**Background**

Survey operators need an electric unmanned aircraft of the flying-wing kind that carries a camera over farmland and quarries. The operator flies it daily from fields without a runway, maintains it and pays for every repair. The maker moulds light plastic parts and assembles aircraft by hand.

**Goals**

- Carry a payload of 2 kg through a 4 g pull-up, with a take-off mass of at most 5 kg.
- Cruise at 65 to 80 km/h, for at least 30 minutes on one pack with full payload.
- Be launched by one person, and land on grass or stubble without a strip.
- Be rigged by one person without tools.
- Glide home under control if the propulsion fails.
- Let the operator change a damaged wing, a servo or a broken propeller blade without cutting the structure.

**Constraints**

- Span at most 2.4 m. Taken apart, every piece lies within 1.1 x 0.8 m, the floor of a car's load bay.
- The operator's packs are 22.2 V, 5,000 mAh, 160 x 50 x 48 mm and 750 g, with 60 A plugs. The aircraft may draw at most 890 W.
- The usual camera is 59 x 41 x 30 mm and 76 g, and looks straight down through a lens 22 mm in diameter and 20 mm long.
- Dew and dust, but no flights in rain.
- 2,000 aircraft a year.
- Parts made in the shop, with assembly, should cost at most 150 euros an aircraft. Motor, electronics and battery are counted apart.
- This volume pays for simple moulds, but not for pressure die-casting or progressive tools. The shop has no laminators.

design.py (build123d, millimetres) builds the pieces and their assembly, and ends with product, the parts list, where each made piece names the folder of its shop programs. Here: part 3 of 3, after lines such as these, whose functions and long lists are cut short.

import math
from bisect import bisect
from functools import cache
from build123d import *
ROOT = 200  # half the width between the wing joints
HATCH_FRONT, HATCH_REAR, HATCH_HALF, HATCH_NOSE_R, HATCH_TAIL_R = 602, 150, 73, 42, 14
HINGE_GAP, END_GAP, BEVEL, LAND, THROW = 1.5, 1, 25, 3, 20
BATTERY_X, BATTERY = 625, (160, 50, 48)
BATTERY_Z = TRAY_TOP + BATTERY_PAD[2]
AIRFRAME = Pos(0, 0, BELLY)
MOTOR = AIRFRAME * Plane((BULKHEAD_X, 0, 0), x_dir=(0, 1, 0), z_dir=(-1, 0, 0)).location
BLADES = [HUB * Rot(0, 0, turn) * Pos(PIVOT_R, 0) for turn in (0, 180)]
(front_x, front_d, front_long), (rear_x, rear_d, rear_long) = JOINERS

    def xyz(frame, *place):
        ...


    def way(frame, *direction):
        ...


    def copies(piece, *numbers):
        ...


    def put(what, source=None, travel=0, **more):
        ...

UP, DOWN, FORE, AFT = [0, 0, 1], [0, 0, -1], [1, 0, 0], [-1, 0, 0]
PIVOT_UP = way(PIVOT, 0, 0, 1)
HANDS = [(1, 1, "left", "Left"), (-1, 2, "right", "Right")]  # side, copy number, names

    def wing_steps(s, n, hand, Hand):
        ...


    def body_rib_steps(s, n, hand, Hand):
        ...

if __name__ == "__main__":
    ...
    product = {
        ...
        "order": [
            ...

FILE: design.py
            put("Arming switch-1", [0, 1, 0], 35),
            put(copies("Hatch magnet", 1, 2), UP, 40),
            put("Latch post-1", PIVOT_UP, 25),
            *[step for hand in HANDS for step in body_rib_steps(*hand)],
            put(["Front joiner-1", "Rear joiner-1"], [0, 1, 0], front_long / 2 + ROOT + 10),
            *[step for hand in HANDS for step in wing_steps(*hand)],
            # the motor comes built; only its cross plate and screws are fitted here
            {"group": "motor", "steps": [
                put("Motor stator-1"),
                put(["Bearing outer ring-1", "Bearing inner ring-1"], FORE, 10),
                put(["Bearing outer ring-2", "Bearing inner ring-2"], AFT, 10),
                put("Motor rotor-1", AFT, 55),
                put("Shaft clip-1", way(MOTOR, -1, 0, 0), 25),
                put("Cross plate-1", FORE, 10),
                put(copies("Motor screw", 1, 2, 3, 4), FORE, 12),
            ]},
            put("@motor", AFT, 70),
            put(copies("Mount screw", 1, 2, 3, 4), AFT, 70),
            put(copies("Phase plug", 1, 2, 3), path=[[-9, 0, 0], [0, 0, 14], [90, 0, 0], [0, 0, 120]]),
            put("Standby battery-1", path=[[0, 0, 40], [0, 33, 0], [0, 0, 110]]),
            put("Camera-1", UP, 150),
            put("Camera strap-1", in_place="threaded"),
            # the pack goes in nose down, high over the power board, and is laid on its pad
            put("Battery-1", path=[way(Rot(0, 8, 0), -126, 0, 0), [0, 0, 110]], turn={"at": xyz(AIRFRAME, BATTERY_X + BATTERY[0] / 2, 0, BATTERY_Z + BATTERY[2]), "axis": [0, 1, 0], "angle": 8}),
            put("Battery strap-1", in_place="threaded"),
            put("Battery plug-1", UP, 100),
            {"group": "hatch", "steps": [put("Hatch-1"), put([*copies("Hatch magnet", 3, 4), "Hatch tongue-1"], DOWN, 20)]},
            put("@hatch", path=[[-12, 0, 1.5], [0, 0, 60]], turn={"at": xyz(AIRFRAME, HATCH_FRONT, 0, 87), "axis": [0, 1, 0], "angle": 6}),
            put("Latch-1", PIVOT_UP, 20),
            put("Latch bush-1", PIVOT_UP, 10),
            put("Friction ring-1", PIVOT_UP, 10),
            put("Washer-1", PIVOT_UP, 10),
            put("Latch screw-1", PIVOT_UP, 20),
            {"group": "propeller", "steps": [
                put("Yoke-1"),
                put("Blade-1", way(BLADES[0], 1, 0, 0), 15),
                put("Blade-2", way(BLADES[1], 1, 0, 0), 15),
                *[put(f"{piece}-{n}", way(at, 0, side, 0), 25) for n, at in enumerate(BLADES, 1) for piece, side in (("Blade screw", 1), ("Lock nut", -1))],
            ]},
            put("Collet-1", AFT, 25),
            put("Collet cone-1", AFT, 40),
            put("@propeller", AFT, 30),
            put("Hub washer-1", AFT, 20),
            put("Spinner nut-1", AFT, 20),
        ],
        "show": [
            {"move": {"left elevon": THROW, "right elevon": THROW, "propeller": 720}, "seconds": 1, "steady": True},
            {"move": {"left elevon": -THROW, "right elevon": -THROW, "propeller": 1800}, "seconds": 1.2, "steady": True},
            {"move": {"left elevon": THROW, "right elevon": -THROW, "propeller": 2880}, "seconds": 1.2, "steady": True},
            {"move": {"left elevon": -THROW, "right elevon": THROW, "propeller": 3960}, "seconds": 1.2, "steady": True},
            {"move": {"left elevon": 0, "right elevon": 0, "propeller": 4320}, "seconds": 0.8},
            {"move": {"blade 1": 90, "blade 2": 90}, "seconds": 0.8},
        ],
        "spec": {"size": [None, 2120, None], "grams": 2260 + 76, "volts": 22.2, "watts": 890},
    }
